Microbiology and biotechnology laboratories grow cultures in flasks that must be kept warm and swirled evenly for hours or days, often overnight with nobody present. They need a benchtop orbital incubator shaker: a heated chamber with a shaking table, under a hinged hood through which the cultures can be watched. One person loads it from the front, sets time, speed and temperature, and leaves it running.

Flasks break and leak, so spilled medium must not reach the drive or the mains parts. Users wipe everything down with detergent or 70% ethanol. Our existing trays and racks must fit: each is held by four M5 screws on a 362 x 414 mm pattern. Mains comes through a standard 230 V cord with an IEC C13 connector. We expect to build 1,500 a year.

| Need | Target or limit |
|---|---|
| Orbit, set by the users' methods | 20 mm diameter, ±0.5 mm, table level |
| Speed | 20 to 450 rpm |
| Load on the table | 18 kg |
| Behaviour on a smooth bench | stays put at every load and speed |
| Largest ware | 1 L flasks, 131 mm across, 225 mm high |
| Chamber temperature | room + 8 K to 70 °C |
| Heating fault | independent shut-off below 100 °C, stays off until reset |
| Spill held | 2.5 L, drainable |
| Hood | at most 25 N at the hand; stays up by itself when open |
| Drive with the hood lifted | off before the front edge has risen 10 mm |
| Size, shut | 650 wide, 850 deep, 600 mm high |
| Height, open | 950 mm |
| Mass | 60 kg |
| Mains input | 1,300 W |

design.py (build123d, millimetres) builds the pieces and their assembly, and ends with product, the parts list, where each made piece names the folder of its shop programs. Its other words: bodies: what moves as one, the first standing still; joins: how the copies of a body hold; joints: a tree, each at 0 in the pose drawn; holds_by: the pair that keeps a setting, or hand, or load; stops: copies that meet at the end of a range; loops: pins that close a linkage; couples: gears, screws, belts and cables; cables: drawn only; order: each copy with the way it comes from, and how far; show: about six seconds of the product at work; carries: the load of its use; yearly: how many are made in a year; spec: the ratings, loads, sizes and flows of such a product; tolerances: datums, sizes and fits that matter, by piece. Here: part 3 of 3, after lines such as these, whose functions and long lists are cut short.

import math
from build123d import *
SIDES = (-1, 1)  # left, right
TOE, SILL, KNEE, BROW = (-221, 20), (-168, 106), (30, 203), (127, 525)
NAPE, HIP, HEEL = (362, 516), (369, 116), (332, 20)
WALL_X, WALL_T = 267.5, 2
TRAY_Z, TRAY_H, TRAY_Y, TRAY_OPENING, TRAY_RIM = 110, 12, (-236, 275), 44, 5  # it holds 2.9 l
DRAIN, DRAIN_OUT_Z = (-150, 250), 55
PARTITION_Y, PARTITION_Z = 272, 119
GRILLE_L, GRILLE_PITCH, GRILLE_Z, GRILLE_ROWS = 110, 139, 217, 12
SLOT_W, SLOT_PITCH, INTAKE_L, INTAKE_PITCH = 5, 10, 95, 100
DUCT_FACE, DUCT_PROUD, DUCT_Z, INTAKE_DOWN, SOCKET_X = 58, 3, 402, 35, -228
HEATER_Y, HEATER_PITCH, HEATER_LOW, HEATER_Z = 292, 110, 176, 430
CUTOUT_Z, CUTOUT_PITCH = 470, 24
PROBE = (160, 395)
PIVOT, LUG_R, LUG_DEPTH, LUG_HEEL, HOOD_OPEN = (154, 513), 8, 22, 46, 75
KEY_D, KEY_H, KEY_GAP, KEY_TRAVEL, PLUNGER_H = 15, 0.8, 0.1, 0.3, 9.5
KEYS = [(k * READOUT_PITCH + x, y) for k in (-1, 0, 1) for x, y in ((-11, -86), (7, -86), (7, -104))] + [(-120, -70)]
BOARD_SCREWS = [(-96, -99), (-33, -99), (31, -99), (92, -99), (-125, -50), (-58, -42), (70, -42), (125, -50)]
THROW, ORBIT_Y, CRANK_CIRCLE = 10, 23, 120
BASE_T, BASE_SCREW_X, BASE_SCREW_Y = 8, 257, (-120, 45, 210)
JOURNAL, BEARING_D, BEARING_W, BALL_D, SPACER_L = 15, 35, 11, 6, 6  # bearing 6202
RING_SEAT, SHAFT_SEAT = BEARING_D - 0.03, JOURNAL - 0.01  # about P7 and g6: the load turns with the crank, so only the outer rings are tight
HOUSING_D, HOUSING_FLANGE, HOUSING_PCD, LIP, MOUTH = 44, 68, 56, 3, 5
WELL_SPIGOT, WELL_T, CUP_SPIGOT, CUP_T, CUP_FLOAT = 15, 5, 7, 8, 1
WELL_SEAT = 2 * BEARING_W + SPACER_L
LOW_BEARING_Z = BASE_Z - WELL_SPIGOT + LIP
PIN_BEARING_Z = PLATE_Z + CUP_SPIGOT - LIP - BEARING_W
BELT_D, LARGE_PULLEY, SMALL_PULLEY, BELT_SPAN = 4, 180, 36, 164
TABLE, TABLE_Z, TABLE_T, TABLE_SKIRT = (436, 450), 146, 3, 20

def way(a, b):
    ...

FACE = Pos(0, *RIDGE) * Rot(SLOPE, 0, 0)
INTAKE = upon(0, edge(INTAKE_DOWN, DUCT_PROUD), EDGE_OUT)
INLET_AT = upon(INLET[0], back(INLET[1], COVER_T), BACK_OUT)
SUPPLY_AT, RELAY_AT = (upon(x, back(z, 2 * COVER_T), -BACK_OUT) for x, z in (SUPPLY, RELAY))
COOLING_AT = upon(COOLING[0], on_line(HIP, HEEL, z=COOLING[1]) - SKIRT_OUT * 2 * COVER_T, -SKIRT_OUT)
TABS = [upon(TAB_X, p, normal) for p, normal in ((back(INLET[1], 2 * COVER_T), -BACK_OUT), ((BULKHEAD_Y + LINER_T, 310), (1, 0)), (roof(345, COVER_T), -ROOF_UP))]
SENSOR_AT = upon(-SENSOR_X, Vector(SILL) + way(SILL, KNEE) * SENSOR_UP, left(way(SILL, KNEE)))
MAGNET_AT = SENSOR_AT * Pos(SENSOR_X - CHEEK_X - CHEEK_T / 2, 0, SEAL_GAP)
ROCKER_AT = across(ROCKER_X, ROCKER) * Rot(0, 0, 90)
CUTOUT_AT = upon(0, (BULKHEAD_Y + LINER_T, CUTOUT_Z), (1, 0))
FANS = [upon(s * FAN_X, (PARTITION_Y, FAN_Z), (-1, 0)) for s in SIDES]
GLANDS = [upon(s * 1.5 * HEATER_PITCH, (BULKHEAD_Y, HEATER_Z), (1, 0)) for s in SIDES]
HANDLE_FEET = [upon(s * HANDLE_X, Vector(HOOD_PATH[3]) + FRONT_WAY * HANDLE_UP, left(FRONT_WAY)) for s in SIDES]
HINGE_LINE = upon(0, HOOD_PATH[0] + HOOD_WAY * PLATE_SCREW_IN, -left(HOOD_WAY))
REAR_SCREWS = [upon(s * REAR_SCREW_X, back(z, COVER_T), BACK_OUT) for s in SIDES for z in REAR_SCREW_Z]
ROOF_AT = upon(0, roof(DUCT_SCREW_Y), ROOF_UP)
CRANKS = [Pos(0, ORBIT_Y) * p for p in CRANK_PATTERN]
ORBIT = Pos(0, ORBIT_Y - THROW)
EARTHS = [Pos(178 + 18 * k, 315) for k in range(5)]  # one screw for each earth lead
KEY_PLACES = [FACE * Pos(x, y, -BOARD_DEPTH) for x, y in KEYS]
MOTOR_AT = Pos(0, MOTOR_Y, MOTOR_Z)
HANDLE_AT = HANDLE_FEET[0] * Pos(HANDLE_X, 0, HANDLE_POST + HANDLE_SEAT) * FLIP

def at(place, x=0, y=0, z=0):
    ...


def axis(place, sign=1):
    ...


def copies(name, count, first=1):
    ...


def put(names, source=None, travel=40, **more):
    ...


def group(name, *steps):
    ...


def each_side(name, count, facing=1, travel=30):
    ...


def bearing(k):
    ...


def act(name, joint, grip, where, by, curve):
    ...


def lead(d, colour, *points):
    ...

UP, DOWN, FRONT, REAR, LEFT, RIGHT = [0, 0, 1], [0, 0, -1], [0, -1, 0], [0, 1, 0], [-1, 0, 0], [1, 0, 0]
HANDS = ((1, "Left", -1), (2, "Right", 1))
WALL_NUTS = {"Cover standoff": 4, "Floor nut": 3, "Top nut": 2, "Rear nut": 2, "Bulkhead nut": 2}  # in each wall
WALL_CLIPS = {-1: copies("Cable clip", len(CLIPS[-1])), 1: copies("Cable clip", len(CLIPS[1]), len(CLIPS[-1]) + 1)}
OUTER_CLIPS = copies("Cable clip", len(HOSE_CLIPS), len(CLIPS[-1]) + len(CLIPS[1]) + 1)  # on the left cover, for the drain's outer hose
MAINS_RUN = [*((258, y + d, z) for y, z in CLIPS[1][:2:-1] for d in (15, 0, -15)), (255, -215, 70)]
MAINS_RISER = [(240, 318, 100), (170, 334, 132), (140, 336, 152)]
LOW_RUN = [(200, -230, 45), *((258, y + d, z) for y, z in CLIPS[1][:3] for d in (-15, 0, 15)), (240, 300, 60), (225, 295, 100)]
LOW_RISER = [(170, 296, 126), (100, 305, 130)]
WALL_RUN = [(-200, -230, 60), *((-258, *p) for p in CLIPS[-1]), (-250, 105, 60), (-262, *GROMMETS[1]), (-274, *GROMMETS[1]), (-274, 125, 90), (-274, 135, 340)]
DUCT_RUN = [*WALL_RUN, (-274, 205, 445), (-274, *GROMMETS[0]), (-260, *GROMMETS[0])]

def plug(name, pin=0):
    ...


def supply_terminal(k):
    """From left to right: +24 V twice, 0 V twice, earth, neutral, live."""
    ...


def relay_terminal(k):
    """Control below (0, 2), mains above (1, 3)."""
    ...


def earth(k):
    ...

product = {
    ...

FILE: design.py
    "cables": [  # laid before the covers go on, long enough to lay the rear cover or the console down beside the shaker; each grey lead has several cores
        lead(2.6, "brown", at(INLET_AT, -7, 3, -32), (193, 312, 125), *MAINS_RUN, at(ROCKER_AT, 0, -5.5, -26)),
        lead(2.6, "blue", at(INLET_AT, 7, 3, -32), (210, 318, 130), *MAINS_RUN, at(ROCKER_AT, 0, 5.5, -26)),
        lead(2.6, "green", *earth(0), *MAINS_RISER[1:], *supply_terminal(4)),
        lead(2.6, "green", *earth(1), (200, 328, 125), at(INLET_AT, 0, 7, -32)),
        *(lead(2.6, "green", *earth(k), at(p, z=20), at(p, z=12)) for k, p in enumerate(TABS, 2)),
        lead(2.6, "brown", at(ROCKER_AT, 10, -5.5, -26), *MAINS_RUN[::-1], *MAINS_RISER, *supply_terminal(6)),
        lead(2.6, "blue", at(ROCKER_AT, 10, 5.5, -26), *MAINS_RUN[::-1], *MAINS_RISER, *supply_terminal(5)),
        lead(2.6, "brown", *supply_terminal(6)[::-1], (168, 345, 160), (174, 345, 200), (174, 342, 260), *relay_terminal(1)),
        lead(2.6, "brown", *relay_terminal(3)[::-1], (215, 348, 400), (190, 348, CUTOUT_Z), (30, 345, CUTOUT_Z), at(CUTOUT_AT, 6, 0, 20)),
        lead(2.6, "brown", at(CUTOUT_AT, -6, 0, 20), (-80, 345, HEATER_Z), at(GLANDS[0], z=27)),
        lead(2.6, "blue", at(GLANDS[1], z=27), (168, 350, 400), (168, 352, 200), (165, 350, 155), *supply_terminal(5)),
        *(lead(2, colour, at(MOTOR_AT, 34, y, 55), (60, 322, 128), (78, 334, 140), *supply_terminal(k)) for colour, k, y in (("red", 0, 8), ("black", 2, 2))),
        *(lead(1.4, colour, at(COOLING_AT, 3 * k - 20, 40, 10), *supply_terminal(k)) for colour, k in (("red", 0), ("black", 2))),
        *(lead(1.6, colour, *plug("supply", 2 * k - 4), *LOW_RUN, *LOW_RISER, (95, 332, 138), *supply_terminal(k)) for colour, k in (("red", 1), ("black", 3))),
        *(lead(1.6, colour, *plug("relay", k - 1), *LOW_RUN, (228, 326, 135), (224, 330, 170), *relay_terminal(k)) for colour, k in (("red", 0), ("black", 2))),
        lead(4, "grey", *plug("motor"), *LOW_RUN, *LOW_RISER, at(MOTOR_AT, 34, -6, 55)),
        *(lead(1.4, colour, *plug(f"fan {k}", s), *DUCT_RUN, (p.position.X - 60, 235, 470), at(p, -40, 5 * s, 10)) for k, p in enumerate(FANS, 1) for colour, s in zip(("red", "black"), SIDES)),
        lead(3, "grey", *plug("probe"), *DUCT_RUN, at(INTAKE, SOCKET_X, 0, -35), at(INTAKE, SOCKET_X, 0, -14)),
        lead(3, "grey", *plug("sensor"), *WALL_RUN, (-WALL_X - 8, *PROBE)),
        lead(3, "grey", *plug("hood"), *WALL_RUN[:-2], (-278, 95, 62), (-278, -100, 70), at(SENSOR_AT, z=-30), at(SENSOR_AT, z=-16)),
    ],
    "order": [
        put("Base-1"), *(put([f"Foot-{k}", f"Foot pad-{k}", f"Foot stud-{k}"], DOWN) for k in range(1, 5)),
        *(step for k in (1, 2, 3) for step in (
            group(f"spindle {k}", put(f"Bearing well-{k}"), put(bearing(k), UP), put([f"Bearing spacer-{k}", f"Inner spacer-{k}"], UP), put(bearing(k + 3), UP), put(f"Bore circlip-{k}", UP),
                  put(f"Eccentric-{k}", UP), put(f"End washer-{k}", DOWN), put(f"End screw-{k}", DOWN)),
            put(f"@spindle {k}", UP, 90))),
        put(copies("Well screw", 9), UP), put("Large pulley-1", UP, 60), put(copies("Counterweight", 3), UP, 60), put(copies("Weight screw", 6), UP), put(copies("Pulley screw", 2), UP),
        group("motor", put("Motor bracket-1"), put(["Motor-1", "Motor shaft-1"], UP), put(copies("Motor screw", 4), DOWN), put("Motor pulley-1", DOWN), put("Set screw-1", RIGHT, 12)),
        put("@motor", UP, 100), put(copies("Bracket washer", 4), UP), put(copies("Bracket screw", 4), UP),
        put("Belt-1", in_place="threaded"),  # a new cord is drawn round the large pulley by the old one, from the open rear, and its ends are welded there
        *(step for k in (1, 2, 3) for step in (
            group(f"cup {k}", put(f"Bearing cup-{k}"), put(bearing(k + 6), DOWN), put(f"Bore circlip-{k + 3}", DOWN)), put(f"@cup {k}", UP))),
        put(copies("End washer", 3, 4), UP), put(copies("End screw", 3, 4), UP),
        group("carrier", put("Drive plate-1"), put(copies("Table post", 4), UP), put(copies("Post screw", 4), DOWN)),
        put("@carrier", UP, 80), put(copies("Cup screw", 9), UP),  # tightened once the drive turns freely by hand
        *(put(copies(name, len(EARTHS)), UP) for name in ("Earth terminal", "Lock washer", "Earth screw")),
        *(group(f"{hand} wall", put(f"{hand} wall-1"), put(f"Strut boss-{k}", [-s, 0, 0]),
                *(put(copies(name, count, count * (k - 1) + 1), source, 25) for (name, count), source in zip(WALL_NUTS.items(), ([-s, 0, 0], UP, axis(ROOF_AT, -1), axis(REAR_SCREWS[0], -1), [s, 0, 0]))))
          for k, hand, s in HANDS),
        group("heater", put("Bulkhead-1"), put("Earth tab-2", REAR), put(copies("Clinch nut", 2), FRONT), put(copies("Ceiling standoff", 3), axis(ROOF_AT, -1)), put("Heater-1", FRONT, 80),
              put(copies("Gland nut", 2), REAR), put("Thermal cut-out-1", REAR), put(copies("Cut-out screw", 2), REAR), put("Roof insulation-1", axis(ROOF_AT)), put("Floor insulation-1", DOWN)),
        group("board", put("Control board-1"), *(put([f"Key switch-{k}", f"Key plunger-{k}"], axis(FACE)) for k in range(1, len(KEYS) + 1))),
        group("console", put("Console-1"), put("@board", axis(FACE, -1), 130), put(copies("Board screw", len(BOARD_SCREWS)), axis(FACE, -1)), put("Display filter-1", axis(FACE)), put("Key foil-1", axis(FACE))),
        *(group(f"hinge {k}", put(f"Hinge block-{k}"), put(f"Stop pin-{k}", [s, 0, 0])) for k, _, s in HANDS),
        group("liner", put("Spill tray-1"), put("Drain spigot-1", DOWN), put(copies("Tray collar", 4), UP), put("@Left wall", LEFT), put("Partition-1", UP, 420), put("Air duct-1", RIGHT, 600), put("@Right wall", RIGHT)),
        group("drain", put("Drain hose-1"), put("Hose clip-1", UP)), group("table", put("Table-1"), put(copies("Tray nut", 4), DOWN)),
        group("chamber", put("@liner"), put("Tray insulation-1", path=[[0, 0, -22], [0, 600, 0]]), put(copies("Grommet", 2), LEFT), *(put(WALL_CLIPS[s], [-s, 0, 0]) for s in SIDES), put("@drain", DOWN),
              put("Probe socket-1", axis(INTAKE)), put("Socket nut-1", path=[axis(INTAKE, -70), [0, 0, 90]]),
              put("Temperature sensor-1", RIGHT), put("Sensor nut-1", LEFT), put("Hood sensor-1", axis(SENSOR_AT)), put("Sensor nut-2", axis(SENSOR_AT, -1), 20),
              *(put([f"Fan frame-{k}", f"Fan rotor-{k}"], UP, 120) for k in (1, 2)), put(copies("Fan nut", 8), UP, 120), put(copies("Fan screw", 8), REAR),
              *(put(f"@hinge {k}", [s, 0, 0]) for k, _, s in HANDS),
              *(put(copies("Block screw", 3, 3 * k - 2), path=[[-s * 40, 0, 0], [0, 60, 0], [0, 0, 80]]) for k, _, s in HANDS),
              put("@heater", [0, *list(way(BROW, NAPE))[:2]], 260), *each_side("Bulkhead screw", 2, -1), put(copies("Duct screw", 3), axis(ROOF_AT)), put("Rear insulation-1", REAR, 60),
              *each_side("Lower ball stud", 1, -1), put("Drip lip-1", UP)),
        put("@chamber", UP, 150), put(copies("Base screw", 6), DOWN), put("@console", FRONT, 200), put(copies("Console screw", 4), axis(FACE, -1), 110), put(copies("Access plug", 4), DOWN),
        put(["Mains switch-1", "Rocker-1"], RIGHT), put("@table", path=[[0, 0, 30], [0, -650, 0]]), put(copies("Table screw", 4), UP),
        put(["Left seal-1", "Right seal-1"], [0, -0.5, 0.87]), put("Top seal-1", axis(INTAKE)),
        # The panes are annealed, then cemented in a jig that sets the hood's outside width
        group("hood", put("Hood panel-1"), *each_side("Hood cheek", 1), *(put(f"{hand} hinge bracket-1", [s, 0, 0], 100) for _, hand, s in HANDS), *each_side("Pivot bush", 1, -1),
              put(copies("Hinge sleeve", 4), axis(HINGE_LINE, -1), 12), put(copies("Hood pad", 4), axis(HINGE_LINE, -1), 10),
              put(copies("Backing plate", 2), axis(HINGE_LINE, -1), 10), put(copies("Hinge screw", 4), axis(HINGE_LINE)),
              put("Magnet-1", axis(MAGNET_AT, -1)), *(put(copies("Hood pad", 2, 2 * k + 3), [-s, 0, 0]) for k, _, s in HANDS), *each_side("Arm spacer", 2, -1),
              put(copies("Handle post", 2), axis(HANDLE_FEET[0])), put("Handle bar-1", axis(HANDLE_FEET[0])),
              put(copies("Handle pad", 2), axis(HANDLE_AT)), put(copies("Handle washer", 2), axis(HANDLE_AT)), put(copies("Handle screw", 2), axis(HANDLE_AT), 50)),
        *(step for k, hand, s in HANDS for step in (
            group(f"{hand} cover", put(f"{hand} cover-1"), put(copies("Weld stud", 3, 3 * k - 2), [-s, 0, 0]), put(f"Side insulation-{k}", [-s, 0, 0])),
            put(f"@{hand} cover", [s, 0, 0]))),
        *each_side("Cover screw", 4), *(put(copies("Liner screw", 3, 3 * k - 2), path=[[-s * 25, 0, 0], [0, 0, 20], [0, -700, 0]]) for k, _, s in HANDS),
        # The gas springs go in at full length, snapped on their balls while the finished hood is held open
        *(step for k, _, s in HANDS for step in (
            group(f"strut {k}", put(f"Strut arm-{k}"), put(f"Upper ball stud-{k}", [-s, 0, 0]), put([f"Gas spring tube-{k}", f"Gas spring rod-{k}"], [-s, 0, 0])),
            put(f"@strut {k}", path=[[-s * 20, 0, 0], [0, -550, 0]]))),
        put("@hood", [0, -0.6, 0.8], 500, turn={"at": [0, *PIVOT], "axis": LEFT, "angle": 45}),
        *each_side("Pivot pin", 1), put(copies("Pin screw", 2), UP), *each_side("Cheek screw", 2),
        group("rear", put("Rear cover-1"), put("Earth tab-1", FRONT), put(copies("Relay nut", 2), axis(INLET_AT)),
              put("Mains inlet-1", axis(INLET_AT)), put(copies("Inlet screw", 2), axis(INLET_AT)), put(copies("Inlet nut", 2), axis(INLET_AT, -1)),
              put("Power supply-1", axis(SUPPLY_AT)), put(copies("Supply washer", 4), axis(INLET_AT)), put(copies("Supply screw", 4), axis(INLET_AT)),
              put("Solid state relay-1", axis(RELAY_AT)), put(copies("Relay screw", 2), axis(RELAY_AT)), put(["Cooling fan frame-1", "Cooling fan rotor-1"], axis(COOLING_AT)),
              put(copies("Cooling fan screw", 4), axis(COOLING_AT, -1)), put(copies("Cooling fan nut", 4), axis(COOLING_AT))),
        put("@rear", REAR, 80), put(copies("Rear screw", 4), axis(REAR_SCREWS[0])),
        group("top", put("Top cover-1"), put("Earth tab-3", DOWN)), put("@top", axis(ROOF_AT)), put(copies("Top screw", 4), axis(ROOF_AT)),
        put(OUTER_CLIPS, LEFT), put("Hose connector-1", REAR), put("Front hose-1", REAR, 420), put("Drain tap-1", FRONT),  # the hose slides through its clips
    ],
    "show": [
        {"move": {"hood": HOOD_OPEN}, "seconds": 1.5}, {"move": {"hood": 0}, "seconds": 1.3}, {"light": True, "seconds": 0.3},
        {"move": {"motor": 7200, "fan 1": 3600, "fan 2": 3600, "cooling fan": 3600}, "seconds": 3, "steady": True},
    ],
    "carries": [{"on": ["Table-1"], "newtons": 200}],
    "tolerances": {
        "Base": {"general": "ISO 2768-mK", "datums": [[90, 40, BASE_T], at(CRANKS[0], z=4), at(CRANKS[1], z=4)], "features": [{"at": at(p, z=4), "size": "H7", "position": 0.1} for p in CRANKS]},
        **{name: {"general": "ISO 2768-mK", "datums": [[0, HOUSING_PCD / 2, spigot], [HOUSING_D / 2 - 0.02, 0, 4]],
                  "features": [{"at": [RING_SEAT / 2, 0, LIP + 5], "size": "JS7", "position": 0.03}, {"at": [HOUSING_D / 2 - 0.02, 0, 4], "size": "js8"}]}
           for name, spigot in (("Bearing well", WELL_SPIGOT), ("Bearing cup", CUP_SPIGOT))},
        "Eccentric": {"general": "ISO 2768-mK", "datums": [[JOURNAL / 2 + 1, 0, LOW_BEARING_Z + WELL_SEAT], [SHAFT_SEAT / 2, 0, LOW_BEARING_Z + 5]],
                      "features": [{"at": [SHAFT_SEAT / 2, y, z + 5], "size": "js6", "position": 0.03, "ra": 0.8} for y, z in ((0, LOW_BEARING_Z), (-THROW, PIN_BEARING_Z))]},
        **{name: {"general": "ISO 2768-mK", "datums": [[r, 0, SPACER_L]], "features": [{"at": [r, 0, 0], "place": 0.03}]}  # equally long, so that the end screw doesn't load the balls
           for name, r in (("Bearing spacer", BEARING_D / 2 - 1), ("Inner spacer", JOURNAL / 2 + 1))},
    },
    "spec": {
        "size": [605, 800, 525], "grams": 50000, "volts": 230, "watts": 1120, "ip": 30, "rpm": 500, "range_c": [20, 80], "hot": {"Heater-1": 530},  # it regulates from 5 K over the room
        "mates": [["Tray nut-1", "M5"]], "wetted": ["Spill tray-1", "Tray collar-1", "Drip lip-1", "Drain spigot-1", "Drain hose-1", "Hose connector-1", "Front hose-1", "Drain tap-1", "Table-1"], "meets": ["water", "ethanol"],
        "work": [{"drive": "motor", "by": "motor", "out": "crank 1", "travel": 360 * SMALL_PULLEY / LARGE_PULLEY, "newtons": 350, "rated": 100}],
        "loads": [{"on": "Table-1", "newtons": 550, "way": RIGHT, "at": at(ORBIT, z=TABLE_Z)}],  # 20 kg at 500 rpm; the force turns with the cranks
        "flows": [{"of": "air", "bar": 0, "in": at(INTAKE, z=-5), "out": [0, PARTITION_Y + 5, GRILLE_Z + SLOT_PITCH / 2], "bore": SLOT_W},
                  {"of": "water", "bar": 0, "in": [*DRAIN, TRAY_Z - 2], "out": [DRAIN[0], HIP[0] - 3, DRAIN_OUT_Z], "bore": 5}],
        "acts": [
            act("switch on", "mains switch", "Rocker-1", at(ROCKER_AT, 10, 0, 4), ["toggle spring of the bought switch"], [[-16, 0], [-10, 5], [-7, 0], [0, -2]]),
            act("door open", "hood", "Handle bar-1", at(HANDLE_AT), copies("Gas spring rod", 2), [[0, 18], [10, 11], [22, 3], [50, -8], [HOOD_OPEN, -13]]),
            {"act": "lift", "mate": "flask tray", "from": 0, "to": 30, "at": at(ORBIT, z=TABLE_Z), "hold": "Table-1", "by": ["its weight"], "curve": [[0, 25], [30, 25]], "source": "worked"},
            act("door close", "hood", "Handle bar-1", at(HANDLE_AT), copies("Gas spring rod", 2), [[HOOD_OPEN, 15], [50, 10], [22, -1], [10, -9], [0, -16]]),
            act("key press", "key 4", "Key plunger-4", at(KEY_PLACES[3], z=PLUNGER_H), ["snap dome of the bought switch", "embossed foil"], [[0, 0.5], [0.2, 3.1], [0.25, 2.6], [KEY_TRAVEL, 3.6]]),
        ],
    },
}
